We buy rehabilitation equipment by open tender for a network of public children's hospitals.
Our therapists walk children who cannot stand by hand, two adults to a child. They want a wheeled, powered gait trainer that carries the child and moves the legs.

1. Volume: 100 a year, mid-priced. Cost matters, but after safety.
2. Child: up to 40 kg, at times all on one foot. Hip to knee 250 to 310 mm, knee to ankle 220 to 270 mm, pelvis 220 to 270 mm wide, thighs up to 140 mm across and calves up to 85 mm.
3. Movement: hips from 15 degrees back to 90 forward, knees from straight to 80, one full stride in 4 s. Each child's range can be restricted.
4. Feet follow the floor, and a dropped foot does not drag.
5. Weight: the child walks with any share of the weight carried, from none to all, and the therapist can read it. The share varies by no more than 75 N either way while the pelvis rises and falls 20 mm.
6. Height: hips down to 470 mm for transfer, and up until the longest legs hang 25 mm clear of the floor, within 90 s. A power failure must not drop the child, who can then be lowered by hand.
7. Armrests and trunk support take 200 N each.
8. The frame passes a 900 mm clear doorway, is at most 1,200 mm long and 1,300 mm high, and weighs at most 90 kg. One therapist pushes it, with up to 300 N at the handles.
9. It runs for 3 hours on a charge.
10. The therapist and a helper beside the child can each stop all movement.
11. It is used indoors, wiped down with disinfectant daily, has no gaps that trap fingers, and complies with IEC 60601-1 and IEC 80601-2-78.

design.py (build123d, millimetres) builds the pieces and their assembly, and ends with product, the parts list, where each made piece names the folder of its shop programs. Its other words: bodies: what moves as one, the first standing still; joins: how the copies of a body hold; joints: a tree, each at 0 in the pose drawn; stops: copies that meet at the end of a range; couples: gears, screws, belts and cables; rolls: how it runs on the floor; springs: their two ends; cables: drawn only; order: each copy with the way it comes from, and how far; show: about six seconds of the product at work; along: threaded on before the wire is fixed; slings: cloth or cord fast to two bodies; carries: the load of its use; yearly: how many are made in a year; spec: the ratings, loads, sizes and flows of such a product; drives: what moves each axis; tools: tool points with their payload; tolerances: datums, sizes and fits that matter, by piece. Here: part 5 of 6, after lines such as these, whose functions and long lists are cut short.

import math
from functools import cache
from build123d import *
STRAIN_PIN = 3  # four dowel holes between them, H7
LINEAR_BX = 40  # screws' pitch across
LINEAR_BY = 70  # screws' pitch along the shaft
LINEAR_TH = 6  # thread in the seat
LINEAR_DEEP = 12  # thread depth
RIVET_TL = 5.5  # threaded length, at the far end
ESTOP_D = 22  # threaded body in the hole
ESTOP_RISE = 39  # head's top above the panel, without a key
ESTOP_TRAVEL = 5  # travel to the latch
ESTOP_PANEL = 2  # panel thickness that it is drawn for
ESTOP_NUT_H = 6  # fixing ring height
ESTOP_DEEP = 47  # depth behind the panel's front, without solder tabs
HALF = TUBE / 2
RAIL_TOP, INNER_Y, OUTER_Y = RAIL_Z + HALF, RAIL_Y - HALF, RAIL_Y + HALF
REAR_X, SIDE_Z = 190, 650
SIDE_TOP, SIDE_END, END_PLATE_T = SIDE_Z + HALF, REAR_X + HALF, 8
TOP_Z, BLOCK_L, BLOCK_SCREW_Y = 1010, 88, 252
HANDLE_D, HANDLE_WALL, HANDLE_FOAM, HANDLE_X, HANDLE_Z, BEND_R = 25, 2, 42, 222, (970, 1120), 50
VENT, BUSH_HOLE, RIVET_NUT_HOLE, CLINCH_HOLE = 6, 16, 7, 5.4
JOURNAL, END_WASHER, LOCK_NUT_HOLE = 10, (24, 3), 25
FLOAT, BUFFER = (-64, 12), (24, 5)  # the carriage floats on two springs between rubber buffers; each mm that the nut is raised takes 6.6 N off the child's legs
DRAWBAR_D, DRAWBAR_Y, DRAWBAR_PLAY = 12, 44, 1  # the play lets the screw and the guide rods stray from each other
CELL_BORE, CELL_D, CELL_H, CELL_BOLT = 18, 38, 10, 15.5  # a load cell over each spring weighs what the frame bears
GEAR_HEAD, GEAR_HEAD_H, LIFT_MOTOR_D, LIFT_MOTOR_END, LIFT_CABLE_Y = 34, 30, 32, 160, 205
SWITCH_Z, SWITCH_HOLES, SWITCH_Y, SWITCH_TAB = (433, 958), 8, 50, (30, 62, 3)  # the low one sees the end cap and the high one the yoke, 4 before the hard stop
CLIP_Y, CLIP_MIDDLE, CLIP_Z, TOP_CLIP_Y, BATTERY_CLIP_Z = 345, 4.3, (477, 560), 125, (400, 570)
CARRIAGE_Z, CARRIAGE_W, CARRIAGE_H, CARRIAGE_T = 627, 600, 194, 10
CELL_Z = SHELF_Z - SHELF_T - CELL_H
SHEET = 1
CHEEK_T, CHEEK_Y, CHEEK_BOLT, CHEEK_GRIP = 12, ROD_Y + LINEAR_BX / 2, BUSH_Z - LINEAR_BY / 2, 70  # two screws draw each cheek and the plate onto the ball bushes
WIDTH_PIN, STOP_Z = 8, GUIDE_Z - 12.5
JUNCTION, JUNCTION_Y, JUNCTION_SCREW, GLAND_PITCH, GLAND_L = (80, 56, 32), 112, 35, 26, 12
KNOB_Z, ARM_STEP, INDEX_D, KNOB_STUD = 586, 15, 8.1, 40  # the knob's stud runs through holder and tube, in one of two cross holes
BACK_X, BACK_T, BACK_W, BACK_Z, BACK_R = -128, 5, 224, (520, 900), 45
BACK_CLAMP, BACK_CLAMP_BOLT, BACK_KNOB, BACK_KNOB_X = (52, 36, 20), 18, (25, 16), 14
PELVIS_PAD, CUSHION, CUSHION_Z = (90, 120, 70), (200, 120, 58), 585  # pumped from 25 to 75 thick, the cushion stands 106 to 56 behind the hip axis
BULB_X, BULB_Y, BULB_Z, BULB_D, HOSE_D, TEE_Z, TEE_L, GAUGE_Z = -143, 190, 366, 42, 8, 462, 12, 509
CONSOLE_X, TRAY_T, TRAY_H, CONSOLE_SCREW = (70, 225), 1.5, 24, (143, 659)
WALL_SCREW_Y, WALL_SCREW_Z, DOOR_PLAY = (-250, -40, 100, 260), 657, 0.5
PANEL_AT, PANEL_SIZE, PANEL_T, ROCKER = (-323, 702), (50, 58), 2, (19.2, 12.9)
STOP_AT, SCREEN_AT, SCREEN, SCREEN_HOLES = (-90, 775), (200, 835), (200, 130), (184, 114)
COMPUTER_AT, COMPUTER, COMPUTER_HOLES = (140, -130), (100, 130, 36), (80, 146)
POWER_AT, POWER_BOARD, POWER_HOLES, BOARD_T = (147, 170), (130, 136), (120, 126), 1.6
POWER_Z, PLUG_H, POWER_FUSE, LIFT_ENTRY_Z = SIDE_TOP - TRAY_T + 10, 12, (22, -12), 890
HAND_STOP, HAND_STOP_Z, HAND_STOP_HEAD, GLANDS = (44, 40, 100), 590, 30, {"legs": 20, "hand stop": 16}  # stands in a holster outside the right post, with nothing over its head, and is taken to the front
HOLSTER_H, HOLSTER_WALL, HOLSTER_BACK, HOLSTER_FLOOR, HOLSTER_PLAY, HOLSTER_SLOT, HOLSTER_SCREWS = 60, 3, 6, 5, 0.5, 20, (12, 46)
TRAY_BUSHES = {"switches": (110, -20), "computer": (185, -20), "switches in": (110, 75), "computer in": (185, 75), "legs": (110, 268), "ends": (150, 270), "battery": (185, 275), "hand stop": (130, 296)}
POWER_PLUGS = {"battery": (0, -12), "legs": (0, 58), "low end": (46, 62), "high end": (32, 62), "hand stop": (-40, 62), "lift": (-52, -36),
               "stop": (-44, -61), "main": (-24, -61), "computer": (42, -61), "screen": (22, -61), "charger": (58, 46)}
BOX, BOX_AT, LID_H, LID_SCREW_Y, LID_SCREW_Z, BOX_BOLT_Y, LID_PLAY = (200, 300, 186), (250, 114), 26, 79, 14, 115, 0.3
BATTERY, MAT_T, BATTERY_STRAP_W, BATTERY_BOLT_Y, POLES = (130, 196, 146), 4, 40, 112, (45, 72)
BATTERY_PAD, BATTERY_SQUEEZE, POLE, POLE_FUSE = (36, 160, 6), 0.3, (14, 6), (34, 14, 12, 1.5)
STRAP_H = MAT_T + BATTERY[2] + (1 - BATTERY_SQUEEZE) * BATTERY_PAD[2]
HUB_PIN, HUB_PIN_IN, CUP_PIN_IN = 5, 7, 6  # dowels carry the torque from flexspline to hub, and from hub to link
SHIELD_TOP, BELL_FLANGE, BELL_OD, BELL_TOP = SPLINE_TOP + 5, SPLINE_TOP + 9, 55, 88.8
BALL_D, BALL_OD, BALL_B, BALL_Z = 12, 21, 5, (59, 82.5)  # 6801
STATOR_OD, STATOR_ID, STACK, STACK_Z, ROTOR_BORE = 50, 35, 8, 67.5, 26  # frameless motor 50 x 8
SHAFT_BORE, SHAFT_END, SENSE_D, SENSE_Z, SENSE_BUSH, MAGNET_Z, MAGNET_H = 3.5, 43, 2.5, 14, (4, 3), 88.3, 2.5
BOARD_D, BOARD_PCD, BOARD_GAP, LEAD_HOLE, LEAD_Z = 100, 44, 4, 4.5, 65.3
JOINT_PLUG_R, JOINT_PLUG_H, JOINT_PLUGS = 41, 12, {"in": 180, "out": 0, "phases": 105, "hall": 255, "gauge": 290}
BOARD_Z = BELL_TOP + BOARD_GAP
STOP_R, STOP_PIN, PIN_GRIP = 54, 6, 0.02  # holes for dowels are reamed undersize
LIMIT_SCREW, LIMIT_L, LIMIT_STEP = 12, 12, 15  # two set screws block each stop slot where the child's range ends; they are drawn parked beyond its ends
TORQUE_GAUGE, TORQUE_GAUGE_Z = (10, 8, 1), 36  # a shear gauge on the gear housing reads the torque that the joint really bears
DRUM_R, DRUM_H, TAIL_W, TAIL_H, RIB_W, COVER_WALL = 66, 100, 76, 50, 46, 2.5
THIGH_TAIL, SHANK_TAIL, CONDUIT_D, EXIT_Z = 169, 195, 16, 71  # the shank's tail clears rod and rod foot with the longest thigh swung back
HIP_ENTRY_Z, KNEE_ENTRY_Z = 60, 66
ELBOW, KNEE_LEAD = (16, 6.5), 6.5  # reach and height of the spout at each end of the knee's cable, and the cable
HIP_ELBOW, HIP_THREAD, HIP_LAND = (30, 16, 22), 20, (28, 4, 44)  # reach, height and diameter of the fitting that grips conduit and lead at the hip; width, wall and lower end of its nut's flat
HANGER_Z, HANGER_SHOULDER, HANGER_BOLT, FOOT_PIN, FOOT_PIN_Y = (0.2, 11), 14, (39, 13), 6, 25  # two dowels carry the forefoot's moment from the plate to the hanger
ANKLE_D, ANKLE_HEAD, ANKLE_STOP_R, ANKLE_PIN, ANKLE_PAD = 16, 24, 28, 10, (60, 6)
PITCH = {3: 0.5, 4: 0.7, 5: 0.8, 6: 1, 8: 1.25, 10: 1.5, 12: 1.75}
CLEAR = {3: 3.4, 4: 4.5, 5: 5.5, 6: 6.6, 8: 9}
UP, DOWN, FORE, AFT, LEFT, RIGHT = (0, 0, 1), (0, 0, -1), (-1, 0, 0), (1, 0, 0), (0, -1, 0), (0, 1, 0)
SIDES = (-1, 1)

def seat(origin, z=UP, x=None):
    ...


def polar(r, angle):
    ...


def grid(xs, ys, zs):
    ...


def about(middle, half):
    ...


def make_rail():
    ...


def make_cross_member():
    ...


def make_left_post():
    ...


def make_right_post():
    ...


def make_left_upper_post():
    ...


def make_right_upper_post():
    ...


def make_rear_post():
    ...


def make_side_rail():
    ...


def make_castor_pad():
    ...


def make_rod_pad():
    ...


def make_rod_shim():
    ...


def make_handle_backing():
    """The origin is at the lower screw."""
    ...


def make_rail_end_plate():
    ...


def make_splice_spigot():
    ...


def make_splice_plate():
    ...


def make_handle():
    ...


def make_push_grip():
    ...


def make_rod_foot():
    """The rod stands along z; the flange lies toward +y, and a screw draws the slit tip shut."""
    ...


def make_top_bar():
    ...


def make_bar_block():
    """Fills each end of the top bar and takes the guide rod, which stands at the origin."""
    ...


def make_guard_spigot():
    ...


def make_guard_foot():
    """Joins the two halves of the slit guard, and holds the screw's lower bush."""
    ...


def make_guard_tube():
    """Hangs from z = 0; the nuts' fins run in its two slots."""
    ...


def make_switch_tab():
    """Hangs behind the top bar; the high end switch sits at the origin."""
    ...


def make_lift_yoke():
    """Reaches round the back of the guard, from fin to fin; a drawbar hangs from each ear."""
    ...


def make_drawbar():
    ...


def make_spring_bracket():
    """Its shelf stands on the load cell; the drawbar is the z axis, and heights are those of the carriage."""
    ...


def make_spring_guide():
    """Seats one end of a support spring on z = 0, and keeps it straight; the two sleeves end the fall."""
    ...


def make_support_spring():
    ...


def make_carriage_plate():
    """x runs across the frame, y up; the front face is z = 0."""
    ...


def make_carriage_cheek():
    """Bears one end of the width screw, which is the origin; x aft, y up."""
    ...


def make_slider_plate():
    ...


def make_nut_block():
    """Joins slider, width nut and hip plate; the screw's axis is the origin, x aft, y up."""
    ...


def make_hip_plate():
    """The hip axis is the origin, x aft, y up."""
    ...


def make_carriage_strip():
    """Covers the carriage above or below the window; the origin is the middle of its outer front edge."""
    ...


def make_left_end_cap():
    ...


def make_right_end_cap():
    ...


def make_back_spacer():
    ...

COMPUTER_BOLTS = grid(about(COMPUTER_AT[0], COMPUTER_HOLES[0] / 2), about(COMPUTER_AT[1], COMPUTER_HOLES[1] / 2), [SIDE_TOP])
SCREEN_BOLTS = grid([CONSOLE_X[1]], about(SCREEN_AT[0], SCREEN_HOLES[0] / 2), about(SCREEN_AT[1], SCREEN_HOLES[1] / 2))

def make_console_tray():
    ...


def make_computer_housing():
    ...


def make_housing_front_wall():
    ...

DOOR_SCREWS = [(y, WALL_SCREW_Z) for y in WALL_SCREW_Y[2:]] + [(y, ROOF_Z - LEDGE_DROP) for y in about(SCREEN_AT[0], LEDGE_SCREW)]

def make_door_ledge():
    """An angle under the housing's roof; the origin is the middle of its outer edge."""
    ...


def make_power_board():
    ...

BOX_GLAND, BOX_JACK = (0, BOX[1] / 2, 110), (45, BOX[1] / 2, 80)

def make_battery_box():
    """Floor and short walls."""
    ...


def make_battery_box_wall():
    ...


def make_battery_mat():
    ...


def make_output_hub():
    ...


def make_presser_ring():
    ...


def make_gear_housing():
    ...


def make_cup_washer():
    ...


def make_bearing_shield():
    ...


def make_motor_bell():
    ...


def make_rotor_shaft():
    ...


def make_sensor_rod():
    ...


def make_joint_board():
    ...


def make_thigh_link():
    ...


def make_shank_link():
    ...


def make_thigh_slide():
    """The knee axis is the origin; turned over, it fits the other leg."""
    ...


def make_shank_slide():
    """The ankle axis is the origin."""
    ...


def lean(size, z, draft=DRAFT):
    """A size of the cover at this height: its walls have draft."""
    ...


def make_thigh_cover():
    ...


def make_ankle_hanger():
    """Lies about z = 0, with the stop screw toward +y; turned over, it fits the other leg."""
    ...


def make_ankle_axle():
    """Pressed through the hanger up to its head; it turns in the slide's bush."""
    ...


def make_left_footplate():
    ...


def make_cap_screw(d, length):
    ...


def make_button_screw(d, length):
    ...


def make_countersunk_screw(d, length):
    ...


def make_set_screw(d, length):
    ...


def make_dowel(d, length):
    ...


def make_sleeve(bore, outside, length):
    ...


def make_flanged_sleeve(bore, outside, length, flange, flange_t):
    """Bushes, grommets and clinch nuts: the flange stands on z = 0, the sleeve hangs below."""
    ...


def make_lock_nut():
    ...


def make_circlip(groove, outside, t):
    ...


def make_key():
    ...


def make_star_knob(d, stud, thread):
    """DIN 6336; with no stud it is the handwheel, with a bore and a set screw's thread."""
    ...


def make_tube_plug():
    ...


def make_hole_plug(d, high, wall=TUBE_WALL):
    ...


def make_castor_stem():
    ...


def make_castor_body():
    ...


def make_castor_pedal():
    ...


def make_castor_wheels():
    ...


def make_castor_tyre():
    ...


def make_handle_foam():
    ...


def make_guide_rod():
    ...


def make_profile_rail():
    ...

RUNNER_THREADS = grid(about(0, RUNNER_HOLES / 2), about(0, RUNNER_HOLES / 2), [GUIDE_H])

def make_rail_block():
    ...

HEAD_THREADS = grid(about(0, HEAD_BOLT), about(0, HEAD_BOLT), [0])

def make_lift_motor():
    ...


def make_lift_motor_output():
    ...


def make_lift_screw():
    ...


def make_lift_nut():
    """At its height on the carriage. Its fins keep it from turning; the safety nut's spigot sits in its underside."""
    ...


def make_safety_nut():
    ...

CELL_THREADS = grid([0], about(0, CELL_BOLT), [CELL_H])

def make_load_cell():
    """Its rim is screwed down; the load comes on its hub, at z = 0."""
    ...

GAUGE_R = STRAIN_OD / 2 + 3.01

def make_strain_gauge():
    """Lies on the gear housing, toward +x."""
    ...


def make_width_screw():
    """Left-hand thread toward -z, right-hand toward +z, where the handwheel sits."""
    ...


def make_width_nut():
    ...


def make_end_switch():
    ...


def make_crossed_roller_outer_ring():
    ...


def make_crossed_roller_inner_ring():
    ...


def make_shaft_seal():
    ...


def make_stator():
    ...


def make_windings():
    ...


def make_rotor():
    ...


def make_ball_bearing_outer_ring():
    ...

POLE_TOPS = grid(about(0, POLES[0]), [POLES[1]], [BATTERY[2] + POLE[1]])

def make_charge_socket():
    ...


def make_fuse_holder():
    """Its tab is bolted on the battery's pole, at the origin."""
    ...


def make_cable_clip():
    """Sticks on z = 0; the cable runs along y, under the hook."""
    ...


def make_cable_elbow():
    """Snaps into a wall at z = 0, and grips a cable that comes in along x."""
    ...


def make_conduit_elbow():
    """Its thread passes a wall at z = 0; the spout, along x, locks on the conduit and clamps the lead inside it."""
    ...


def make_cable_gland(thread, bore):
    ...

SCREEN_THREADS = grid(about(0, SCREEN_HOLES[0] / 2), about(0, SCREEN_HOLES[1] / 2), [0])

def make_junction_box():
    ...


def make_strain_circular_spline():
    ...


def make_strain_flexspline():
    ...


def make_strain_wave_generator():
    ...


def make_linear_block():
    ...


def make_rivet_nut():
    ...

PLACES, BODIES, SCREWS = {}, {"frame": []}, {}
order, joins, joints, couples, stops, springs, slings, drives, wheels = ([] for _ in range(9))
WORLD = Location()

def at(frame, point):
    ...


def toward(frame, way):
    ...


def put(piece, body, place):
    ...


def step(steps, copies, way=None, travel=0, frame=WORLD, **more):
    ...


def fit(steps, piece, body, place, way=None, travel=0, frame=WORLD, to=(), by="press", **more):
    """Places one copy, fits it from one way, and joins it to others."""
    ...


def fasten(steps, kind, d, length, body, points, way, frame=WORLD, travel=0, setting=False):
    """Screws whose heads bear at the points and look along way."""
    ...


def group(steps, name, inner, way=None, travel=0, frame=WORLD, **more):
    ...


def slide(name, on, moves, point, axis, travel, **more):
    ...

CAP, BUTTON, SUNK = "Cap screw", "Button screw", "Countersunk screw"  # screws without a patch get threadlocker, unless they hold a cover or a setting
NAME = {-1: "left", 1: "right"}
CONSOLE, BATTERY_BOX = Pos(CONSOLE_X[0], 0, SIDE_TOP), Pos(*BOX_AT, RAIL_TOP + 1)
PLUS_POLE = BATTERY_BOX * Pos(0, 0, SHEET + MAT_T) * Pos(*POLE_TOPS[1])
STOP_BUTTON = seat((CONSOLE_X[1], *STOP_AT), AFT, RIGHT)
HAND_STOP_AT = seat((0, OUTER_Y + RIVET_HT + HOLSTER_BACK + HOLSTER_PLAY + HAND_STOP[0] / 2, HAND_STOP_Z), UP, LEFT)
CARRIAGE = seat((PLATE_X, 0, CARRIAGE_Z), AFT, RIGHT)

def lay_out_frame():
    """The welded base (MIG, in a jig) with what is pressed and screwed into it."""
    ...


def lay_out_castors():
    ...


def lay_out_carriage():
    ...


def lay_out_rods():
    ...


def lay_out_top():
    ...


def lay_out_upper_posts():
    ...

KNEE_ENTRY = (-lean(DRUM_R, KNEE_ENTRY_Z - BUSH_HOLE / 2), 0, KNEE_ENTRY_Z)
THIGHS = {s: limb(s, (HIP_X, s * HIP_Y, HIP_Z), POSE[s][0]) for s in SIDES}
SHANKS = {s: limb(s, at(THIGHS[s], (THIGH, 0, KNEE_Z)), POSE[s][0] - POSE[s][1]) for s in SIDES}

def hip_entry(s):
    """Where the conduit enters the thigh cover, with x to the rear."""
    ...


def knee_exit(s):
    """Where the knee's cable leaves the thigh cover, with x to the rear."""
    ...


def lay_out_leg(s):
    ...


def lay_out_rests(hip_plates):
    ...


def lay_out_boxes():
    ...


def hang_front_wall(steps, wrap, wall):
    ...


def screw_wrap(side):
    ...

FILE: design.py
def lay_out_serviced():
    """What is changed in service goes in last, and the battery last of all."""
    inner, floor, rear = [], SHEET, seat((CONSOLE_X[1] - SHEET, 0, SIDE_TOP), AFT, RIGHT)
    fit(inner, "Housing door", "frame", rear)
    fit(inner, "Touch screen", "frame", seat((CONSOLE_X[1], *SCREEN_AT), AFT, RIGHT), AFT, 35)
    fasten(inner, BUTTON, 4, 8, "frame", [(x - SHEET, y, z) for x, y, z in SCREEN_BOLTS], FORE)
    group(order, "door", inner, AFT, 60)
    fasten(order, BUTTON, 4, 8, "frame", [(CONSOLE_X[1], y, z) for y, z in DOOR_SCREWS], AFT)
    fit(order, "Computer", "frame", Pos(*COMPUTER_AT, SIDE_TOP), UP, 120)
    fasten(order, BUTTON, 4, 8, "frame", [(x, y, z + 2) for x, y, z in COMPUTER_BOLTS], UP)
    inner = []
    wrap, front_wall = hang_front_wall(inner, "Hood", "Hood front wall")
    fit(inner, "Hood rear wall", "frame", rear, AFT, 20, to=[wrap], by="weld")
    panel = fit(inner, "Switch panel", "frame", seat((CONSOLE_X[0], *PANEL_AT), FORE, RIGHT), FORE, 10, to=[front_wall], by="glue")
    fit(inner, "Main switch", "frame", seat((CONSOLE_X[0] - PANEL_T, *PANEL_AT), FORE, RIGHT), FORE, 25, to=[panel])
    step(inner, [put("Stop button body", "frame", STOP_BUTTON), put("Stop button head", "stop button", STOP_BUTTON)], AFT, 25)
    fit(inner, "Stop button nut", "frame", Pos(0, 0, ESTOP_PANEL - SHEET), DOWN, 20, STOP_BUTTON)
    fit(inner, "Stop button contacts", "frame", WORLD, DOWN, 20, STOP_BUTTON)
    slide("stop button", "frame", "stop button", at(STOP_BUTTON, (0, 0, ESTOP_RISE)), FORE, (0, ESTOP_TRAVEL))
    group(order, "hood", inner, path=[[0, 0, 70], [250, 0, 0]])
    screw_wrap(-1)
    fasten(order, BUTTON, 4, 8, "frame", grid([CONSOLE_X[1]], WALL_SCREW_Y[:2], [WALL_SCREW_Z]), AFT)
    case, head = put("Hand stop case", "frame", HAND_STOP_AT), put("Hand stop head", "hand stop", HAND_STOP_AT * Pos(0, 0, HAND_STOP[2]))
    holster = fit(order, "Holster", "frame", HAND_STOP_AT, RIGHT, 30)
    fasten(order, SUNK, 5, 20, "frame", grid([HAND_STOP[0] / 2 + HOLSTER_PLAY], [0], HOLSTER_SCREWS), FORE, HAND_STOP_AT)
    step(order, [case, head], UP, HOLSTER_H + 5)
    joins.append([case, holster, "rests"])
    slide("hand stop", "frame", "hand stop", at(HAND_STOP_AT, (0, 0, HAND_STOP[2])), DOWN, (0, ESTOP_TRAVEL))
    fit(order, "Battery", "frame", Pos(0, 0, floor + MAT_T), frame=BATTERY_BOX, path=[[0, 0, 200], [200, 0, 0]])
    fit(order, "Charge fuse", "frame", WORLD, UP, 50, PLUS_POLE)
    fasten(order, BUTTON, 6, 12, "frame", [(0, 0, POLE_FUSE[3])], UP, PLUS_POLE)
    inner = []
    strap = fit(inner, "Battery strap", "frame", BATTERY_BOX * Pos(0, 0, floor))
    fit(inner, "Battery pad", "frame", Pos(0, 0, floor + STRAP_H - BATTERY_PAD[2]), AFT, 50, BATTERY_BOX, to=[strap], by="glue")
    group(order, "battery strap", inner, UP, 200)
    fasten(order, BUTTON, 4, 6, "frame", grid([0], about(0, BATTERY_BOLT_Y), [floor + SHEET]), UP, BATTERY_BOX)
    fit(order, "Battery lid", "frame", seat((0, 0, BOX[2] + 2 * SHEET), DOWN, AFT), UP, 40, BATTERY_BOX)
    for s in SIDES:
        fasten(order, BUTTON, 4, 8, "frame", grid([s * (BOX[0] / 2 + SHEET + LID_PLAY)], about(0, LID_SCREW_Y), [BOX[2] - LID_SCREW_Z]), (s, 0, 0), BATTERY_BOX)


lay_out_frame()
lay_out_castors()
lay_out_boxes()
lay_out_upper_posts()
lay_out_rods()
plates = lay_out_carriage()
lay_out_top()
for leg_side in SIDES:
    lay_out_leg(leg_side)
lay_out_rests(plates)
lay_out_serviced()


def made(material, finish, *names, **more):
    return {name: {"folder": name.lower().replace(" ", "_"), "material": material, "finish": finish, **more} for name in names}


def bought(name, material, finish, grams=None, **more):
    return {"bought": name, "material": material, "finish": finish, **({"grams": grams} if grams else {}), **more}


def threads(points, way, d, depth, male=False, pitch=None):
    return [{"male": male, "d": d, "pitch": pitch or PITCH[d], "from": list(p), "to": [a + depth * b for a, b in zip(p, way)]} for p in points]


WHITE, BLACK, ALU = "#f2f3f2 paint", "#17181a plastic", "aluminium 6061-T6"
CASTOR = "twin-wheel medical castor 75, M12 x 15 stem, pedal brake, 80 kg"
REDUCER = "strain wave reducer, cup component set 20, 160 to 1, 40 N m, with dowel holes"
MOTOR = "frameless torque motor 50 x 8, bore 26, 0.25 N m, 0.7 N m peak, 24 V 90 W winding, Hall sensors"
CROSSED = "crossed roller bearing 50 x 80 x 13, split outer ring, 20.9 kN"
GUIDE = "profile rail and carriage 15, standard, 140 long, 11.4 kN"
LIFT_MOTOR = "right-angle planetary gear motor 32, 24 V 50 W, 1.8 N m at 150 rpm, thrust bearing, Hall encoder"
LIFT_SET = "lead screw Tr16 x 2, 496 long, machined ends, with finned bronze nut and safety nut"
WIDTH_SET = "lead screw Tr16 x 4, left and right hand, machined ends, with two bronze flange nuts"
PUMP = "hand inflation bulb with release valve, hose and gauge"
STOP = "emergency stop button 22 mm, 40 mm head, twist release, 2 NC"
GLAND = {16: "cable gland M16 x 1.5 with lock nut, clamps 5 to 9", 20: "cable gland M20 x 1.5 with lock nut, clamps 7 to 13"}
HAND_UNIT = "hand-held emergency stop, 2 NC, with two lift keys and coiled cord to 2.5 m, 24 V 1 A"
CONDUIT_FITTING = "90 degree conduit fitting M20 x 1.5 with lock nut, for conduit 16, with strain relief for a cable of 6 to 9"
JACK = "charging socket M16 x 1 with ring nut, 3 pins (plus, minus, drive inhibit), 30 V 5 A"
ORIGIN = [(0, 0, 0)]

pieces = {
    **made("mild steel S235", WHITE, "Rail", "Cross member", "Left post", "Right post", "Left upper post", "Right upper post", "Rear post", "Side rail", "Castor pad", "Rod pad", "Rail end plate", "Handle backing"),
    **made("mild steel S235", "#3c4756 paint", "Top bar", "Switch tab"),
    **made("mild steel S235", "black paint", "Handle"),
    **made("steel DC01", WHITE, "Console tray", "Hood", "Hood front wall", "Hood rear wall", "Computer housing", "Housing front wall", "Housing door", "Door ledge", "Battery box", "Battery box wall", "Battery lid", "Carriage strip", "Left end cap", "Right end cap"),
    **made("steel DC01", "zinc steel", "Battery strap"),
    **made("wear steel 450 HB", "blackened steel", "Cup washer", "Presser ring"),
    **made("stainless steel 304", "stainless steel", "Splice plate", "Rod shim", "Guard tube", "Armrest tube", "Pad board"),
    **made(ALU, "aluminium", "Splice spigot", "Bar block", "Rod foot", "Guard spigot", "Guard foot", "Lift yoke", "Drawbar", "Spring bracket", "Carriage plate", "Carriage cheek", "Slider plate", "Nut block", "Hip plate", "Armrest holder", "Back spacer", "Back plate",
           "Back board", "Backrest post", "Backrest clamp", "Gear housing", "Bearing shield", "Motor bell", "Thigh link", "Shank link"),
    **made(ALU, "#1b1b1d anodised", "Thigh slide", "Shank slide", "Cuff arm", "Cuff post", "Sleeve cap", "Shin plate", "Spring seat", "Ankle hanger", "Strap keeper"),
    **made(ALU, "black paint", "Thigh shell"),
    **made("aluminium 7075-T6", "aluminium", "Output hub"),
    **made("aluminium 5052-H32", "aluminium", "Pad base"),
    **made("aluminium 5052-H32", "black paint", "Left footplate", "Right footplate"),
    **made("aluminium 5052-H32", "#7b7d80 paint", "Shin shell"),
    **made("stainless steel 303", "stainless steel", "Rotor shaft", "Ankle axle"),
    **made("brass C360", "brass", "Sensor rod"),
    **made("spring steel", "zinc steel", "Ankle spring", "Support spring"),
    **made("ABS V0", "#f5f4ef plastic", "Thigh cover", "Shank cover"),
    **made("PA12", BLACK, "Heel cup", "Holster"),
    **made("acetal (POM)", BLACK, "Spring guide"),
    **made("acetal (POM)", BLACK, "Push grip", threads=threads(ORIGIN, UP, 8, 24)),
    **made("ABS", BLACK, "Switch panel"),
    **made("foam", "#1d1d1f plastic", "Forearm pad", "Back pad", "Hip pad", "Knee pad", "Thigh liner", "Front liner", "Ankle pad", "Pelvis pad", "Saddle pad", "Battery pad"),  # closed-cell, with a skin
    **made("foam", "#7b7d80 plastic", "Shin pad"),
    **made("fabric", "#1b1b1d plastic", "Pelvis belt", "Belt strap", "Belt hanger", "Seat band", "Seat sling", "Shoulder strap", "Shoulder pad", "Underarm strap", "Thigh strap", "Calf strap", "Foot strap"),
    **made("rubber", "black rubber", "Sole", "Battery mat"),
    **made("FR4", "green", "Joint board", "Power board"),
    **SCREWS,
    "Stop pin": bought("hardened dowel pin ISO 8734 6 m6 x 16", "hardened steel", "ground steel"),
    "Width stop pin": bought("hardened dowel pin ISO 8734 8 m6 x 20", "hardened steel", "ground steel"),
    "Ankle stop pin": bought("hardened dowel pin ISO 8734 10 m6 x 20", "hardened steel", "ground steel"),
    "Hub dowel": bought("hardened dowel pin ISO 8734 5 m6 x 12", "hardened steel", "ground steel"),
    "Foot dowel": bought("hardened dowel pin ISO 8734 6 m6 x 14", "hardened steel", "ground steel"),
    "Cup dowel": bought("hardened dowel pin ISO 8734 3 m6 x 10", "hardened steel", "ground steel"),
    "Short spring pin": bought("hardened dowel pin ISO 8734 6 m6 x 10", "hardened steel", "ground steel"),
    "Long spring pin": bought("hardened dowel pin ISO 8734 6 m6 x 24", "hardened steel", "ground steel"),
    "Nut M6": {"bought": "ISO4032 M6", "finish": "stainless steel"},
    "Washer M4": {"bought": "ISO7089 M4"},
    "Washer M8": {"bought": "ISO7089 M8"},
    "End washer": bought("shaft end washer 6.6 x 24 x 3, hardened", "hardened steel", "blackened steel"),
    "Clinch nut M4": {"bought": "CLINCH M4"},
    "Standoff M3x10": {"bought": "STANDOFF M3x10"},
    "Rotor bearing inner ring": {"bought": "BEARING 6801"},
    "Rotor bearing outer ring": {"bought": "BEARING 6801"},
    "Rivet nut M5": bought("blind rivet nut M5, flat head, sheet 0.5-3, steel", "zinc steel", "zinc steel", 1.96, threads=threads([(0, 0, -6.5)], DOWN, 5, RIVET_TL)),
    "Tube insert M8": bought("weld-in threaded tube end M8 for tube 25 x 2", "mild steel", "steel", threads=threads(ORIGIN, UP, 8, 20)),
    "Lock nut M10": bought("nylon-insert lock nut M10", "steel", "zinc steel", threads=threads(ORIGIN, UP, 10, 8)),
    "Shaft circlip": bought("shaft circlip DIN 471 9 x 1", "spring steel", "blackened steel", flexible=True),
    "Key": bought("parallel key DIN 6885 A 3 x 3 x 8", "steel C45", "steel"),
    "Wave washer": bought("wave washer 17.5 x 20.8, 1.2 high when free, bearing preload", "spring steel", "blackened steel"),
    "Board spacer": bought("aluminium spacer 3.2 x 6 x 4", "aluminium", "aluminium"),
    "Ankle bush": bought("flanged composite plain bush 16 x 18 x 12, steel back and PTFE lining", "steel", "steel"),
    "Sensor rod bush": bought("flanged polymer plain bush 2.5 x 4 x 3", "acetal", "beige plastic"),
    "Width screw bush": bought("flanged plain bush 10 x 12 x 12", "bronze", "bronze"),
    "Lift screw bush": bought("flanged plain bush 10 x 12 x 12", "bronze", "bronze"),
    "Float buffer": bought("ring buffer 12 x 24 x 5, polyurethane 70 Shore A", "rubber", "black rubber"),
    "Cuff knob": bought("star knob 40, M8x35 stud, DIN 6336", "PA6", BLACK, 34, threads=threads(ORIGIN, DOWN, 8, 35, male=True)),
    "Armrest knob": bought("star knob 40, M8x40 stud, DIN 6336", "PA6", BLACK, 36, threads=threads(ORIGIN, DOWN, 8, KNOB_STUD, male=True)),

    "Backrest knob": bought("star knob 25, M6x16 stud with brass tip, DIN 6336", "PA6", BLACK, 10, threads=threads(ORIGIN, DOWN, 6, BACK_KNOB[1], male=True)),
    "Handwheel": bought("star handwheel 63, bore 10, M6 set screw", "PA6", BLACK, 70, threads=threads([(JOURNAL / 2, 0, 10)], AFT, 6, 7)),
    "Tube plug": bought("tube end plug for tube 40 x 40 x 1-2.5", "LDPE", BLACK),
    "Post plug": bought("tube end plug for tube 40 x 40 x 1-2.5, white", "LDPE", "white plastic"),
    "Armrest plug": bought("ribbed rubber plug for tube 22 x 2.5", "rubber", "black rubber"),
    "Hole plug": bought("flat hole plug for a 16 hole, white", "LDPE", "#f2f3f2 plastic"),
    "Blanking plug": bought("flat hole plug for a 16 hole in 1 mm sheet, black", "LDPE", BLACK),
    "Nut cap": bought("domed hole plug for a 25 hole, 7 high", "LDPE", "#3c4756 plastic"),
    "Cable clip": bought("self-adhesive cable clip 19 x 16, opening 11 x 6.6", "PA6", "#f2f3f2 plastic"),
    "Cable elbow": bought("right-angle strain relief bushing for a 16 hole, cable 6.5", "PA6", BLACK),
    **{f"Cable gland M{d}": bought(name, "PA6", BLACK, threads=threads(ORIGIN, DOWN, d, 8, male=True, pitch=1.5)) for d, name in GLAND.items()},
    **{f"Cable gland nut M{d}": bought(name, "PA6", BLACK, threads=threads(ORIGIN, UP, d, 4, pitch=1.5)) for d, name in GLAND.items()},
    "Snap bush": bought("nylon snap bush for a 16 hole, bore 13", "PA6", BLACK),
    "Conduit elbow": bought(CONDUIT_FITTING, "PA6", BLACK, 18, threads=threads(ORIGIN, DOWN, HIP_THREAD, 10, male=True, pitch=1.5)),
    "Conduit elbow nut": bought(CONDUIT_FITTING, "PA6", BLACK, 2, threads=threads(ORIGIN, UP, HIP_THREAD, 4, pitch=1.5)),
    "Castor stem": bought(CASTOR, "steel", "#55585e plastic", 110, threads=threads(ORIGIN, UP, 12, 15, male=True)),
    "Castor body": bought(CASTOR, "PA6", "#e4e4de plastic", 130),
    "Castor pedal": bought(CASTOR, "PA6", "#4f545e plastic", 15),
    "Castor wheels": bought(CASTOR, "PA6", "#e4e4de plastic", 90),
    "Castor tyre": bought(CASTOR, "TPU", "#666762 plastic", 20),
    "Handle foam": bought("foam grip tube 25 x 42, NBR", "foam", "#22211f plastic", 55),
    "Arm grip": bought("foam grip 22 x 32, closed end, NBR", "foam", "#22211f plastic", 14),
    "Guide rod": bought("hardened and ground shaft 20 h6 x 760, hard chrome, one end tapped M8", "hardened shaft steel", "chrome", 1865, threads=threads(ORIGIN, UP, 8, 20)),
    "Ball bush": bought("housed linear ball bush 20, long, block 54 x 96 x 41, 1400 N, 2740 N static", "aluminium", "aluminium", 570, threads=threads(grid(about(0, LINEAR_BX / 2), about(0, LINEAR_BY / 2), [0]), UP, LINEAR_TH, LINEAR_DEEP)),
    "Profile rail": bought(GUIDE, "bearing steel", "ground steel", 203),
    "Rail block": bought(GUIDE, "bearing steel", "ground steel", 180, threads=threads(RUNNER_THREADS, DOWN, 4, 5)),
    "Lift motor": bought(LIFT_MOTOR, "steel", "black paint", 620, threads=threads(HEAD_THREADS, UP, 4, 9.5)),
    "Lift motor output": bought(LIFT_MOTOR, "steel", "steel", 40),
    "Lift screw": bought(LIFT_SET, "steel C45", "steel", 680, threads=threads([(0, 0, GEAR_HEAD_H)], UP, 10, 13, male=True)),
    "Lift nut": bought(LIFT_SET, "bronze", "bronze", 185),
    "Safety nut": bought(LIFT_SET, "bronze", "bronze", 74),
    "Load cell": bought("through-hole load cell 18 x 38 x 10, 500 N, 2 mV/V, safe to 1500 N", "stainless steel", "stainless steel", 55, threads=threads(CELL_THREADS, DOWN, 3, 6)),
    "Strain gauge": bought("semiconductor shear gauge, balanced full bridge of 1 kohm for aluminium, 3.3 V, sealed, with lead", "polyimide", "#b5762a plastic"),
    "Width screw": bought(WIDTH_SET, "stainless steel", "stainless steel", 820),
    "Width nut": bought(WIDTH_SET, "bronze", "brass", 110),
    "End switch": bought("flat inductive end switch 24 V, PNP, NC, range 4 mm on all metals", "PBT", "#dcdcd6 plastic", 12),
    "Low end switch": bought("flat photoelectric end switch 24 V, PNP, NC, with background suppression, range 5 to 30 mm", "PBT", "#dcdcd6 plastic", 12),
    "Output bearing outer ring": bought(CROSSED, "bearing steel", "ground steel", 157),
    "Output bearing inner ring": bought(CROSSED, "bearing steel", "ground steel", 113),
    "Shaft seal": bought("shaft seal G 50 x 58 x 4, NBR", "rubber NBR", "black rubber", 4),
    "Circular spline": bought(REDUCER, "cast iron", "grey steel", 130),
    "Flexspline": bought(REDUCER, "alloy steel", "bright steel", 56),
    "Wave generator": bought(REDUCER, "bearing steel", "bright steel", 84),
    "Motor stator": bought(MOTOR, "laminated silicon steel", "steel", 40),
    "Motor windings": bought(MOTOR, "copper, potted", "copper", 45),
    "Motor rotor": bought(MOTOR, "steel ring with neodymium magnets", "nickel", 33),
    "Sensor magnet": bought("diametric ring magnet 6 x 2.5 x 2.5 for the absolute encoder", "neodymium", "nickel", 0.5),
    "Cam buckle": bought("screw-on cam buckle for 38 mm webbing", "acetal", BLACK, 10),
    "Belt buckle": bought("aluminium quick-release three-point harness buckle for 50 mm webbing, adjustable at each bar, 9 kN", "aluminium", "#1b1b1d anodised", 130),
    "Air cushion": bought("inflatable lumbar cushion 200 x 120", "TPE", "#1d1d1f plastic", 110),
    "Inflation bulb": bought(PUMP, "rubber", "#2b2c2e plastic", 28),
    "Bulb valve": bought(PUMP, "brass", "chrome", 14),
    "Bulb hose": bought(PUMP, "rubber", "black rubber", 12),
    "Cushion gauge": bought(PUMP, "brass", "chrome", 18),
    "Battery": bought("LiFePO4 battery 25.6 V 20 Ah with protection board, thermistor and 60 A fuse", "ABS", "#27364d plastic", 4900, threads=threads(POLE_TOPS, DOWN, 6, 12)),
    "Charge socket": bought(JACK, "zinc", "nickel", 12, threads=threads(ORIGIN, DOWN, BUSH_HOLE, 10, male=True, pitch=1)),
    "Charge socket nut": bought(JACK, "brass", "nickel", 2, threads=threads(ORIGIN, UP, BUSH_HOLE, 3, pitch=1)),
    "Charge fuse": bought("bolt-on fuse holder for an M6 battery pole, with 5 x 20 fuse, 6.3 A", "PA6", BLACK, 12),
    "Computer": bought("fanless embedded computer with CAN, 24 V 10 W", "aluminium", "black paint", 480),
    "Touch screen": bought("7 inch panel touch screen, 24 V 6 W", "ABS", BLACK, 560, threads=threads(SCREEN_THREADS, UP, 4, 8)),
    "Stop button body": bought(STOP, "PA6", BLACK, 14, threads=threads([(0, 0, -13)], UP, ESTOP_D, 12.5, male=True, pitch=1.5)),
    "Stop button head": bought(STOP, "PA6", "red plastic", 14),
    "Stop button nut": bought(STOP, "PA6", "grey plastic", 4, threads=threads([(0, 0, -ESTOP_PANEL)], DOWN, ESTOP_D, ESTOP_NUT_H, pitch=1.5)),
    "Stop button contacts": bought(STOP, "PA6", "grey plastic", 28),
    "Hand stop case": bought(HAND_UNIT, "ABS", "yellow plastic", 110),
    "Hand stop head": bought(HAND_UNIT, "PA6", "red plastic", 10),
    "Main switch": bought("rocker switch 19 x 13, 24 V 6 A", "PA6", "#8c2a2e plastic", 5),
    "Junction box": bought("junction box with terminals, three glands and a summing amplifier for two load cells (24 V, 0 to 10 V), two circuits of 30 A", "ABS", BLACK, 110),
}


# ---- Cables
# Supply: the battery gives 25.6 V (29.2 full) through its own protection and 60 A fuse, and two 6 mm2 leads bring it to the power board.
#   The drives take 5 A in gait, 19.3 A with all five at their rating, and 51.5 A with all five at their peak, which lasts 2 s at most.
#   Logic rail, 25.6 V, 1.2 A: through its own 3 A fuse, the main switch and two diodes to computer, screen, relay coils, switches and the 3.3 V converter of the power board.
#   Left and right drive rail, 25.6 V, each 8.6 A rated and 24 A peak: through a 25 A fuse and two 30 A relays in series, and on by three 9 A pins and 2.5 mm2 a pole.
#   Each of the two stop loops runs through one contact of the stop button and one of the hand stop, and feeds the coil of one relay in each rail.
#   Once the first relays are shut, small relays on the second loop charge the rails through PTC resistors; so either loop alone cuts them dead.
#   Each joint board makes 12 V (gate drivers) and 3.3 V (controller, CAN, sensors) from its drive rail.
# Hip and knee motors (4.3 A, 12 A peak): the bridge on their joint board, by the phase lead; their Hall sensors by the Hall lead.
#   Comparators watch all three phases. Their window comes from the power board, by the limit core, and cannot open past 12 A; they latch the bridge off until the rail is cut and restored.
# Joint torques: the gauge on each gear housing, by its lead to an amplifier on the joint board; it reads a spasm whatever the gear's friction, and trips the same latch.
# Joint angles: the sensor on each joint board, over the magnet on the output hub's rod; no cable.
# Joint boards: drive rail, CAN and limit core by the carriage loop, the junction box, the conduit into the hip, and the lead from hip to knee (1.5 mm2 a pole).
#   Each lead has a spare loop inside its cover, so that it is plugged in with the cover lifted clear.
# Lift motor (2.1 A, 3.5 A peak) and its encoder: a 5 A fuse on the left rail, the bridge and an input of the power board, by the lift lead. The screw locks itself.
# Load cells: a lead each to the amplifier in the junction box, and three cores of the carriage loop to the power board.
# End switches, stop button, hand stop, main switch, computer (with CAN) and screen: a lead each to the power board.
# Charging socket: two leads to the battery, the red one by a 6.3 A fuse on the pole, and the inhibit lead to the power board.
#   The charger's plug links the inhibit pin to minus, which holds all relays open: legs and lift are dead while it is plugged in.
cables = []


def cable(d, *runs, finish="black rubber"):
    """Each run is a body, a frame and points in it; a point may end in its heading."""
    spots = [(body, Vector(at(frame, p[:3])), Vector(toward(frame, p[3])) if p[3:] else None) for body, frame, *points in runs for p in points]
    ways = [(b[1] - a[1]).normalized() for a, b in zip(spots, spots[1:])]
    through = [[body, list(spot), [round(v, 4) for v in (way or a + b).normalized()]] for (body, spot, way), a, b in zip(spots, ways[:1] + ways, ways + ways[-1:])]
    cables.append({"d": d, "finish": finish, "through": through})


def fixed(*points):
    return "frame", WORLD, *points


def clipped(x, y, heights, way):
    return [(x, y, z, way) for middle in heights[::way[2]] for z in about(middle, 8)[::way[2]]]


def through_tray(bush, way, aside=0, ahead=0):
    x, y = TRAY_BUSHES[bush]
    return [(x + aside, y + ahead, SIDE_TOP + z, way) for z in (-8, 4)[::way[2]]]


def into_power_board(bush, plug, aside=0, rise=10, ahead=0):
    """Up through the tray, over, and down into a socket."""
    (x, y), (u, v) = TRAY_BUSHES[bush], POWER_PLUGS[plug]
    u, v, top = u + POWER_AT[0] + aside, v + POWER_AT[1], POWER_Z + BOARD_T + PLUG_H
    y, rise = y + ahead, rise + top
    return [*through_tray(bush, UP, aside, ahead), (x + aside, y, rise, UP), ((x + aside + u) / 2, (y + v) / 2, rise + math.hypot(u - x - aside, v - y) / 2), (u, v, rise, DOWN), (u, v, top, DOWN)]


def under_tray(bush, aside=0):
    (x, a), (_, b) = TRAY_BUSHES[bush], TRAY_BUSHES[bush + " in"]
    return [*through_tray(bush, DOWN, aside), (x + aside, a + 22, SIDE_TOP - 30, RIGHT), (x + aside, b - 22, SIDE_TOP - 30, RIGHT)]


def wire_supply():
    (x, y), top = BOX_AT, RAIL_TOP + 1 + SHEET + MAT_T + BATTERY[2] + 3
    gland_y, gland_z, (jack_x, jack_y, jack_z) = *at(BATTERY_BOX, BOX_GLAND)[1:], at(BATTERY_BOX, BOX_JACK)
    fuse_x, fuse_y, fuse_z = at(PLUS_POLE, (POLE[0] / 2 + POLE_FUSE[0] - 4, POLE_FUSE[1] / 2, 2))
    for s, colour in zip(SIDES, ("black rubber", "red plastic")):
        pole, aside = (x + s * POLES[0], y + POLES[1]), s * 2.75
        cable(5.4, fixed((pole[0], pole[1] + 7, top, RIGHT), (pole[0], pole[1] + 20, top, RIGHT), (x + s * 22, gland_y - 30, top - 26), (x + aside, gland_y - 8, gland_z, RIGHT), (x + aside, gland_y + 3, gland_z, RIGHT),
                       (x + aside, gland_y + 25, gland_z + 22, UP), *clipped(REAR_X + aside, INNER_Y - CLIP_MIDDLE, BATTERY_CLIP_Z, UP), *into_power_board("battery", "battery", aside)), finish=colour)
        pin = (jack_x + 2 * s, jack_y - 14, jack_z - 1, LEFT)
        end = [(pole[0] + 16, pole[1] + 30, top + 2), (pole[0] + 5, pole[1] + 5, top, (-1, -1, 0))] if s < 0 else [(fuse_x, fuse_y + 14, fuse_z, LEFT), (fuse_x, fuse_y, fuse_z, LEFT)]
        cable(2, fixed(pin, (pin[0], jack_y - 32, jack_z + 14, UP), (pin[0], jack_y - 32, top - 30, UP), *end), finish=colour)
    over = gland_z + 4.3
    cable(2, fixed((jack_x, jack_y - 14, jack_z + 2.5, LEFT), (jack_x - 4, jack_y - 24, jack_z + 16, UP), (x + 16, gland_y - 22, over + 6, FORE), (x, gland_y - 8, over, RIGHT), (x, gland_y + 3, over, RIGHT),
                   (x, gland_y + 20, over + 18, UP), *clipped(REAR_X, INNER_Y - 10.5, BATTERY_CLIP_Z, UP), *into_power_board("battery", "charger", ahead=-4.3)), finish="white plastic")  # tied to the battery's leads


def wire_console():
    x, y = TRAY_BUSHES["switches"]
    cable(4, fixed((*at(STOP_BUTTON, (5, 13, 8 - ESTOP_DEEP)), toward(STOP_BUTTON, RIGHT)), (186, STOP_AT[0] + 5, STOP_AT[1] + 24, UP), (166, STOP_AT[0] + 5, STOP_AT[1] + 44, FORE), (x - 2.5, y - 25, 770), (x - 2.5, y, 710, DOWN),
                   *under_tray("switches", -2.5), *into_power_board("switches in", "stop", -2.5)))
    cable(4, fixed((CONSOLE_X[0] + 15, *PANEL_AT, AFT), (x + 2.5, PANEL_AT[0] + 30, 712), (x + 2.5, -200, 725, RIGHT), (x + 2.5, y - 28, 725, RIGHT), (x + 2.5, y, 697, DOWN),
                   *under_tray("switches", 2.5), *into_power_board("switches in", "main", 2.5)))
    x, y = TRAY_BUSHES["computer"]
    port_y, port_z = COMPUTER_AT[1] + COMPUTER[1] / 2, SIDE_TOP + 24
    cable(5, fixed((x - 3, port_y, port_z, RIGHT), (x - 3, y - 19, port_z, RIGHT), *under_tray("computer", -3), *into_power_board("computer in", "computer", -3)))
    rear = CONSOLE_X[1] - 24
    cable(4, fixed((x + 3, port_y, port_z, RIGHT), (x + 3, y - 19, port_z, RIGHT), *under_tray("computer", 3), *through_tray("computer in", UP, 3), (x + 3, 75, 740, UP), (165, 110, 820), (rear - 14, 140, SCREEN_AT[1], AFT), (rear, 140, SCREEN_AT[1], AFT)))
    u, v = (a + b for a, b in zip(POWER_AT, POWER_PLUGS["screen"]))
    cable(4, fixed((rear, 170, SCREEN_AT[1] - 25, FORE), (u, 150, 775), (u, v, 725, DOWN), (u, v, POWER_Z + BOARD_T + PLUG_H, DOWN)))


def wire_lift():
    y, (u, v) = LIFT_CABLE_Y, (a + b for a, b in zip(POWER_AT, POWER_PLUGS["lift"]))
    cable(5, fixed((-4, LIFT_MOTOR_END, TOP_Z, RIGHT), (-4, y - 19, TOP_Z, RIGHT), (15, y, TOP_Z, AFT), (23, y, TOP_Z, AFT), (45, y, TOP_Z - 22, DOWN), (45, y, LIFT_ENTRY_Z + 22, DOWN), (67, y, LIFT_ENTRY_Z, AFT),
                   (76, y, LIFT_ENTRY_Z, AFT), (u, y, LIFT_ENTRY_Z - 26, DOWN), (u, v, 740, DOWN), (u, v, POWER_Z + BOARD_T + PLUG_H, DOWN)))
    y, (u, v), clip = LIFT_CABLE_Y - 4.3, (a + b for a, b in zip(POWER_AT, POWER_PLUGS["high end"])), HALF + CLIP_MIDDLE
    cable(3, fixed((17, SWITCH_Y + 13, SWITCH_Z[1], RIGHT), (17, SWITCH_Y + 18, SWITCH_Z[1], RIGHT), (clip + 2, TOP_CLIP_Y - 34, TOP_Z - 26), *((clip, end, TOP_Z, RIGHT) for end in about(TOP_CLIP_Y, 8)), (45, y, TOP_Z - 45, DOWN),
                   (45, y, LIFT_ENTRY_Z + 22, DOWN), (67, y, LIFT_ENTRY_Z, AFT), (76, y, LIFT_ENTRY_Z, AFT), (u - 30, v - 10, 800), (u, v, 740, DOWN), (u, v, POWER_Z + BOARD_T + PLUG_H, DOWN)))
    y, (bush_x, bush_y) = INNER_Y - 3, TRAY_BUSHES["ends"]
    cable(3, fixed((13, y, SWITCH_Z[0], AFT), (17, y, SWITCH_Z[0], AFT), (30, y + 4, SWITCH_Z[0] + 14), *clipped(clip, CLIP_Y, CLIP_Z, UP), (bush_x, bush_y, 635, UP), *into_power_board("ends", "low end")))
    (x, y), gland = TRAY_BUSHES["legs"], junction_gland(0)
    cable(12, ("carriage", WORLD, gland, (*gland[:2], gland[2] - 20, DOWN)), fixed((45, 200, 400), (x, y, 560, UP), *into_power_board("legs", "legs", rise=24)))
    z, side, roof = CELL_Z + CELL_H / 2, JUNCTION_Y - JUNCTION[0] / 2, JUNCTION[1] / 2
    for s, bends in zip(SIDES, ([(36, -10, z, RIGHT), (36, side - 12, z, RIGHT)], [(30, side - 12, z - 6, RIGHT)])):
        cable(3, ("carriage", Pos(0, 0, CARRIAGE_Z), (CELL_D / 2, s * DRAWBAR_Y, z, AFT), *bends, (4, side + 14 - 4 * s, roof + 10), (2, side + 14 - 4 * s, roof, DOWN)))
    (x, y), (u, v, z) = TRAY_BUSHES["hand stop"], at(HAND_STOP_AT, (0, 0, 0))
    cable(6, fixed((u, v, z, DOWN), (u, v, z - 110, DOWN), ((u + x) / 2, (v + y) / 2 + 14, z - 180), (x, y, z - 110, UP), *into_power_board("hand stop", "hand stop")))


def junction_gland(k):
    return *at(CARRIAGE, (JUNCTION_Y + k * GLAND_PITCH, -JUNCTION[1] / 2 - GLAND_L, CARRIAGE_T + JUNCTION[2] / 2)), DOWN


def joint_plug(name, way):
    return *polar(JOINT_PLUG_R, JOINT_PLUGS[name]), BOARD_Z - JOINT_PLUG_H, way


def spare_loop(x, z):
    """From the cover's wall round the gear housing and back, and up into the board's socket."""
    around = lambda r, angle, z, way: (*polar(r, angle), z, (*polar(way, angle + 90), 0))
    return [(x, 0, z, AFT), around(50, 155, 46, -1), around(52, 115, 32, -1), (*polar(52, 92), 45, UP), around(52, 120, 66, 1), around(40, 155, 68, 1), joint_plug("in", UP)]


def wire_leg(s):
    name, thigh, shank, gland = NAME[s], THIGHS[s], SHANKS[s], junction_gland(s)
    inward = [(-50, 45, 472), (-105, -90, 462)] if s < 0 else [(-45, 138, 478)]
    cable(CONDUIT_D, ("carriage", WORLD, gland, (*gland[:2], 545, DOWN), *inward),
          (f"{name} pelvis", WORLD, (-150, s * 165, 464), (-200, s * 216, 518), (-228, s * 218, 585)),
          (f"{name} thigh", hip_entry(s), (HIP_ELBOW[0], 0, HIP_ELBOW[1], FORE)))
    cable(7.5, (f"{name} thigh", thigh, *spare_loop(10 - lean(DRUM_R, HIP_ENTRY_Z), HIP_ENTRY_Z)))  # the lead in the conduit, on from the fitting that grips it
    inside = knee_exit(s) * Pos(0, 0, -5)
    cable(KNEE_LEAD, (f"{name} thigh", thigh, joint_plug("out", DOWN), (JOINT_PLUG_R + 20, 0, 56, AFT), (85, s * 4, 40), (108, 0, 38, AFT), (128, -s * 4, 52)), (f"{name} thigh", inside, (0, 0, 0, UP)))
    cable(KNEE_LEAD, (f"{name} thigh", knee_exit(s), (ELBOW[0], 0, ELBOW[1], AFT)),  # the same lead, between the two elbows
          (f"{name} lower thigh", thigh, (172, -s * 62, 70), (156, -s * 95, 84, FORE), (150, -s * 60, 94)),
          (f"{name} shank", shank, (KNEE_ENTRY[0] - ELBOW[1], -s * ELBOW[0], KNEE_ENTRY_Z, (0, s, 0))))
    cable(KNEE_LEAD, (f"{name} shank", shank, *spare_loop(KNEE_ENTRY[0] + 5, KNEE_ENTRY_Z)))
    x, y, z, _ = joint_plug("out", DOWN)
    cable(1.5, (f"{name} shank", shank, (x - 2.75, y - 6.3, z, DOWN), (x - 5, y - 6.3, z - 9, DOWN), (x, y - 6.3, z - 14, AFT), (x + 5, y - 6.3, z - 9, UP), (x + 2.75, y - 6.3, z, UP)))  # 240 ohm loop that ends this leg's branch of the bus
    for body, frame in ((f"{name} thigh", thigh), (f"{name} shank", shank)):
        for lead, d in (("phases", 3.5), ("hall", 3)):
            radial = lambda r: (*polar(r, JOINT_PLUGS[lead]), LEAD_Z, (*polar(1, JOINT_PLUGS[lead]), 0))
            cable(d, (body, frame, radial(STATOR_OD / 2 - 1.6), radial(BELL_OD / 2), joint_plug(lead, UP)))
        cable(2, (body, frame, (*polar(GAUGE_R + 1.5, JOINT_PLUGS["gauge"]), TORQUE_GAUGE_Z + TORQUE_GAUGE[1], UP), joint_plug("gauge", UP)))


wire_supply()
wire_console()
wire_lift()
for leg_side in SIDES:
    wire_leg(leg_side)
cable(5, ("left pelvis", WORLD, (BULB_X - TEE_L, -BULB_Y, TEE_Z, FORE), (-185, -165, 478)), ("carriage", WORLD, (-222, -75, 495), (BACK_X - BACK_T - PELVIS_PAD[2] - CUSHION[2] / 2, -50, CUSHION_Z - CUSHION[1] / 2, UP)))


def copies(piece, shape):
    return [place * shape for place in PLACES[piece]]


if __name__ == "__main__":
    assembly = Compound(children=[
        *copies("Rail", make_rail()),  # Rail
        *copies("Cross member", make_cross_member()),  # Cross member
        *copies("Castor pad", make_castor_pad()),  # Castor pad
        *copies("Left post", make_left_post()),  # Left post
        *copies("Rod pad", make_rod_pad()),  # Rod pad
        *copies("Rear post", make_rear_post()),  # Rear post
        *copies("Side rail", make_side_rail()),  # Side rail
        *copies("Rail end plate", make_rail_end_plate()),  # Rail end plate
        *copies("Right post", make_right_post()),  # Right post
        *copies("Console tray", make_console_tray()),  # Console tray
        *copies("Rivet nut M5", make_rivet_nut()),  # Rivet nut M5
        *copies("Tube plug", make_tube_plug()),  # Tube plug
        *copies("Set screw M8x30", make_set_screw(8, 30)),  # Set screw M8x30
        *copies("Push grip", make_push_grip()),  # Push grip
        *copies("Clinch nut M4", make_flanged_sleeve(4, CLINCH_HOLE, 0.9, 7.9, 2)),  # Clinch nut M4
        *copies("Standoff M3x10", make_sleeve(3, 4.2, 10)),  # Standoff M3x10
        *copies("Snap bush", make_flanged_sleeve(13, BUSH_HOLE, 5, 19, 1.5)),  # Snap bush
        *copies("Cable gland M20", make_cable_gland(20, 12)),  # Cable gland M20
        *copies("Cable gland nut M20", make_sleeve(20, 26, 4)),  # Cable gland nut M20
        *copies("Cable gland M16", make_cable_gland(16, 6)),  # Cable gland M16
        *copies("Cable gland nut M16", make_sleeve(16, 22, 4)),  # Cable gland nut M16
        *copies("Castor stem", make_castor_stem()),  # Castor stem
        *copies("Castor body", make_castor_body()),  # Castor body
        *copies("Castor pedal", make_castor_pedal()),  # Castor pedal
        *copies("Castor wheels", make_castor_wheels()),  # Castor wheels
        *copies("Castor tyre", make_castor_tyre()),  # Castor tyre
        *copies("Battery box", make_battery_box()),  # Battery box
        *copies("Battery box wall", make_battery_box_wall()),  # Battery box wall
        *copies("Charge socket", make_charge_socket()),  # Charge socket
        *copies("Charge socket nut", make_sleeve(BUSH_HOLE, 21, 3)),  # Charge socket nut
        *copies("Charge fuse", make_fuse_holder()),  # Charge fuse
        *copies("Button screw M5x16, nylon patch", make_button_screw(5, 16)),  # Button screw M5x16, nylon patch
        *copies("Battery mat", make_battery_mat()),  # Battery mat
        *copies("Power board", make_power_board()),  # Power board
        *copies("Button screw M3x6", make_button_screw(3, 6)),  # Button screw M3x6
        *copies("Computer housing", make_computer_housing()),  # Computer housing
        *copies("Housing front wall", make_housing_front_wall()),  # Housing front wall
        *copies("Door ledge", make_door_ledge()),  # Door ledge
        *copies("Splice spigot", make_splice_spigot()),  # Splice spigot
        *copies("Left upper post", make_left_upper_post()),  # Left upper post
        *copies("Handle backing", make_handle_backing()),  # Handle backing
        *copies("Splice plate", make_splice_plate()),  # Splice plate
        *copies("Button screw M8x20, nylon patch", make_button_screw(8, 20)),  # Button screw M8x20, nylon patch
        *copies("Post plug", make_tube_plug()),  # Post plug
        *copies("Handle", make_handle()),  # Handle
        *copies("Tube insert M8", make_sleeve(8, HANDLE_D - 2 * HANDLE_WALL, 20)),  # Tube insert M8
        *copies("Handle foam", make_handle_foam()),  # Handle foam
        *copies("Hole plug", make_hole_plug(BUSH_HOLE, 1.2)),  # Hole plug
        *copies("Blanking plug", make_hole_plug(BUSH_HOLE, 2, SHEET)),  # Blanking plug
        *copies("Right upper post", make_right_upper_post()),  # Right upper post
        *copies("End switch", make_end_switch()),  # End switch
        *copies("Low end switch", make_end_switch()),  # Low end switch
        *copies("Cable clip", make_cable_clip()),  # Cable clip
        *copies("Rod shim", make_rod_shim()),  # Rod shim
        *copies("Rod foot", make_rod_foot()),  # Rod foot
        *copies("Cap screw M6x20", make_cap_screw(6, 20)),  # Cap screw M6x20
        *copies("Guide rod", make_guide_rod()),  # Guide rod
        *copies("Cap screw M5x30", make_cap_screw(5, 30)),  # Cap screw M5x30
        *copies("Carriage plate", make_carriage_plate()),  # Carriage plate
        *copies("Ball bush", make_linear_block()),  # Ball bush
        *copies("Countersunk screw M6x20", make_countersunk_screw(6, 20)),  # Countersunk screw M6x20
        *copies("Profile rail", make_profile_rail()),  # Profile rail
        *copies("Cap screw M4x16", make_cap_screw(4, 16)),  # Cap screw M4x16
        *copies("Rail block", make_rail_block()),  # Rail block
        *copies("Width stop pin", make_dowel(WIDTH_PIN, 20)),  # Width stop pin
        *copies("Nut block", make_nut_block()),  # Nut block
        *copies("Slider plate", make_slider_plate()),  # Slider plate
        *copies("Cap screw M6x25", make_cap_screw(6, 25)),  # Cap screw M6x25
        *copies("Hip plate", make_hip_plate()),  # Hip plate
        *copies("Cap screw M6x30", make_cap_screw(6, 30)),  # Cap screw M6x30
        *copies("Set screw M12x12, nylon patch", make_set_screw(LIMIT_SCREW, LIMIT_L)),  # Set screw M12x12, nylon patch
        *copies("Width screw", make_width_screw()),  # Width screw
        *copies("Width nut", make_width_nut()),  # Width nut
        *copies("Carriage cheek", make_carriage_cheek()),  # Carriage cheek
        *copies("Width screw bush", make_flanged_sleeve(JOURNAL + 0.02, JOURNAL + 2, CHEEK_T, 18, 1)),  # Width screw bush
        *copies("Cap screw M6x90", make_cap_screw(6, 90)),  # Cap screw M6x90
        *copies("Left end cap", make_left_end_cap()),  # Left end cap
        *copies("Button screw M5x10, nylon patch", make_button_screw(5, 10)),  # Button screw M5x10, nylon patch
        *copies("Right end cap", make_right_end_cap()),  # Right end cap
        *copies("Handwheel", make_star_knob(63, 0, JOURNAL)),  # Handwheel
        *copies("Set screw M6x8", make_set_screw(6, 8)),  # Set screw M6x8
        *copies("Back spacer", make_back_spacer()),  # Back spacer
        *copies("Countersunk screw M8x25", make_countersunk_screw(8, 25)),  # Countersunk screw M8x25
        *copies("Junction box", make_junction_box()),  # Junction box
        *copies("Spring bracket", make_spring_bracket()),  # Spring bracket
        *copies("Load cell", make_load_cell()),  # Load cell
        *copies("Button screw M3x12", make_button_screw(3, 12)),  # Button screw M3x12
        *copies("Countersunk screw M6x16", make_countersunk_screw(6, 16)),  # Countersunk screw M6x16
        *copies("Button screw M4x12, nylon patch", make_button_screw(4, 12)),  # Button screw M4x12, nylon patch
        *copies("Top bar", make_top_bar()),  # Top bar
        *copies("Switch tab", make_switch_tab()),  # Switch tab
        *copies("Lift motor", make_lift_motor()),  # Lift motor
        *copies("Lift motor output", make_lift_motor_output()),  # Lift motor output
        *copies("Guard spigot", make_guard_spigot()),  # Guard spigot
        *copies("Cap screw M4x30", make_cap_screw(4, 30)),  # Cap screw M4x30
        *copies("Guard tube", make_guard_tube()),  # Guard tube
        *copies("Lift screw", make_lift_screw()),  # Lift screw
        *copies("Lift nut", make_lift_nut()),  # Lift nut
        *copies("Safety nut", make_safety_nut()),  # Safety nut
        *copies("Guard foot", make_guard_foot()),  # Guard foot
        *copies("Lift screw bush", make_flanged_sleeve(JOURNAL + 0.02, JOURNAL + 2, 12, 18, 1)),  # Lift screw bush
        *copies("End washer", make_sleeve(CLEAR[6], *END_WASHER)),  # End washer
        *copies("Button screw M6x16, nylon patch", make_button_screw(6, 16)),  # Button screw M6x16, nylon patch
        *copies("Lock nut M10", make_lock_nut()),  # Lock nut M10
        *copies("Nut cap", make_hole_plug(LOCK_NUT_HOLE, 7)),  # Nut cap
        *copies("Button screw M4x8, nylon patch", make_button_screw(4, 8)),  # Button screw M4x8, nylon patch
        *copies("Bar block", make_bar_block()),  # Bar block
        *copies("Button screw M6x12, nylon patch", make_button_screw(6, 12)),  # Button screw M6x12, nylon patch
        *copies("Lift yoke", make_lift_yoke()),  # Lift yoke
        *copies("Drawbar", make_drawbar()),  # Drawbar
        *copies("Countersunk screw M6x35", make_countersunk_screw(6, 35)),  # Countersunk screw M6x35
        *copies("Float buffer", make_sleeve(DRAWBAR_D - 0.4, *BUFFER)),  # Float buffer
        *copies("Spring guide", make_spring_guide()),  # Spring guide
        *copies("Support spring", make_support_spring()),  # Support spring
        *copies("Cap screw M5x12", make_cap_screw(5, 12)),  # Cap screw M5x12
        *copies("Carriage strip", make_carriage_strip()),  # Carriage strip
        *copies("Thigh link", make_thigh_link()),  # Thigh link
        *copies("Stop pin", make_dowel(STOP_PIN, 16)),  # Stop pin
        *copies("Strain gauge", make_strain_gauge()),  # Strain gauge
        *copies("Shaft seal", make_shaft_seal()),  # Shaft seal
        *copies("Output hub", make_output_hub()),  # Output hub
        *copies("Output bearing inner ring", make_crossed_roller_inner_ring()),  # Output bearing inner ring
        *copies("Output bearing outer ring", make_crossed_roller_outer_ring()),  # Output bearing outer ring
        *copies("Presser ring", make_presser_ring()),  # Presser ring
        *copies("Countersunk screw M3x8", make_countersunk_screw(3, 8)),  # Countersunk screw M3x8

        *copies("Hub dowel", make_dowel(HUB_PIN, 12)),  # Hub dowel
        *copies("Cup dowel", make_dowel(STRAIN_PIN, 10)),  # Cup dowel
        *copies("Gear housing", make_gear_housing()),  # Gear housing
        *copies("Cap screw M4x20", make_cap_screw(4, 20)),  # Cap screw M4x20
        *copies("Flexspline", make_strain_flexspline()),  # Flexspline
        *copies("Cup washer", make_cup_washer()),  # Cup washer
        *copies("Cap screw M3x16", make_cap_screw(3, 16)),  # Cap screw M3x16
        *copies("Circular spline", make_strain_circular_spline()),  # Circular spline
        *copies("Sensor rod", make_sensor_rod()),  # Sensor rod
        *copies("Bearing shield", make_bearing_shield()),  # Bearing shield
        *copies("Rotor shaft", make_rotor_shaft()),  # Rotor shaft
        *copies("Sensor rod bush", make_flanged_sleeve(SENSE_D + 0.08, SENSE_BUSH[0], 2.5, 6, 0.5)),  # Sensor rod bush
        *copies("Motor rotor", make_rotor()),  # Motor rotor
        *copies("Rotor bearing inner ring", make_sleeve(BALL_D, 14.9, BALL_B)),  # Rotor bearing inner ring
        *copies("Rotor bearing outer ring", make_ball_bearing_outer_ring()),  # Rotor bearing outer ring
        *copies("Key", make_key()),  # Key
        *copies("Wave generator", make_strain_wave_generator()),  # Wave generator
        *copies("Shaft circlip", make_circlip(8.6, 12, 1)),  # Shaft circlip
        *copies("Wave washer", make_sleeve(17.5, 20.8, 0.5)),  # Wave washer
        *copies("Motor bell", make_motor_bell()),  # Motor bell
        *copies("Motor stator", make_stator()),  # Motor stator
        *copies("Motor windings", make_windings()),  # Motor windings
        *copies("Cap screw M3x25", make_cap_screw(3, 25)),  # Cap screw M3x25
        *copies("Sensor magnet", make_sleeve(SENSE_D + 0.04, 6, MAGNET_H)),  # Sensor magnet
        *copies("Board spacer", make_sleeve(3.2, 6, BOARD_GAP)),  # Board spacer
        *copies("Joint board", make_joint_board()),  # Joint board
        *copies("Button screw M3x10", make_button_screw(3, 10)),  # Button screw M3x10
        *copies("Thigh cover", make_thigh_cover()),  # Thigh cover
        *copies("Conduit elbow", make_conduit_elbow()),  # Conduit elbow
        *copies("Conduit elbow nut", make_sleeve(HIP_THREAD, 26, 4)),  # Conduit elbow nut
        *copies("Cable elbow", make_cable_elbow()),  # Cable elbow
        *copies("Countersunk screw M3x10", make_countersunk_screw(3, 10)),  # Countersunk screw M3x10
        *copies("Shank link", make_shank_link()),  # Shank link
        *copies("Thigh slide", make_thigh_slide()),  # Thigh slide
        *copies("Button screw M5x20, nylon patch", make_button_screw(5, 20)),  # Button screw M5x20, nylon patch
        *copies("Shank slide", make_shank_slide()),  # Shank slide
        *copies("Ankle stop pin", make_dowel(ANKLE_PIN, 20)),  # Ankle stop pin
        *copies("Ankle bush", make_flanged_sleeve(ANKLE_D + 0.02, ANKLE_D + 2, 11, 24, 0.95)),  # Ankle bush
        *copies("Left footplate", make_left_footplate()),  # Left footplate
        *copies("Ankle hanger", make_ankle_hanger()),  # Ankle hanger
        *copies("Foot dowel", make_dowel(FOOT_PIN, 14)),  # Foot dowel
        *copies("Ankle axle", make_ankle_axle()),  # Ankle axle
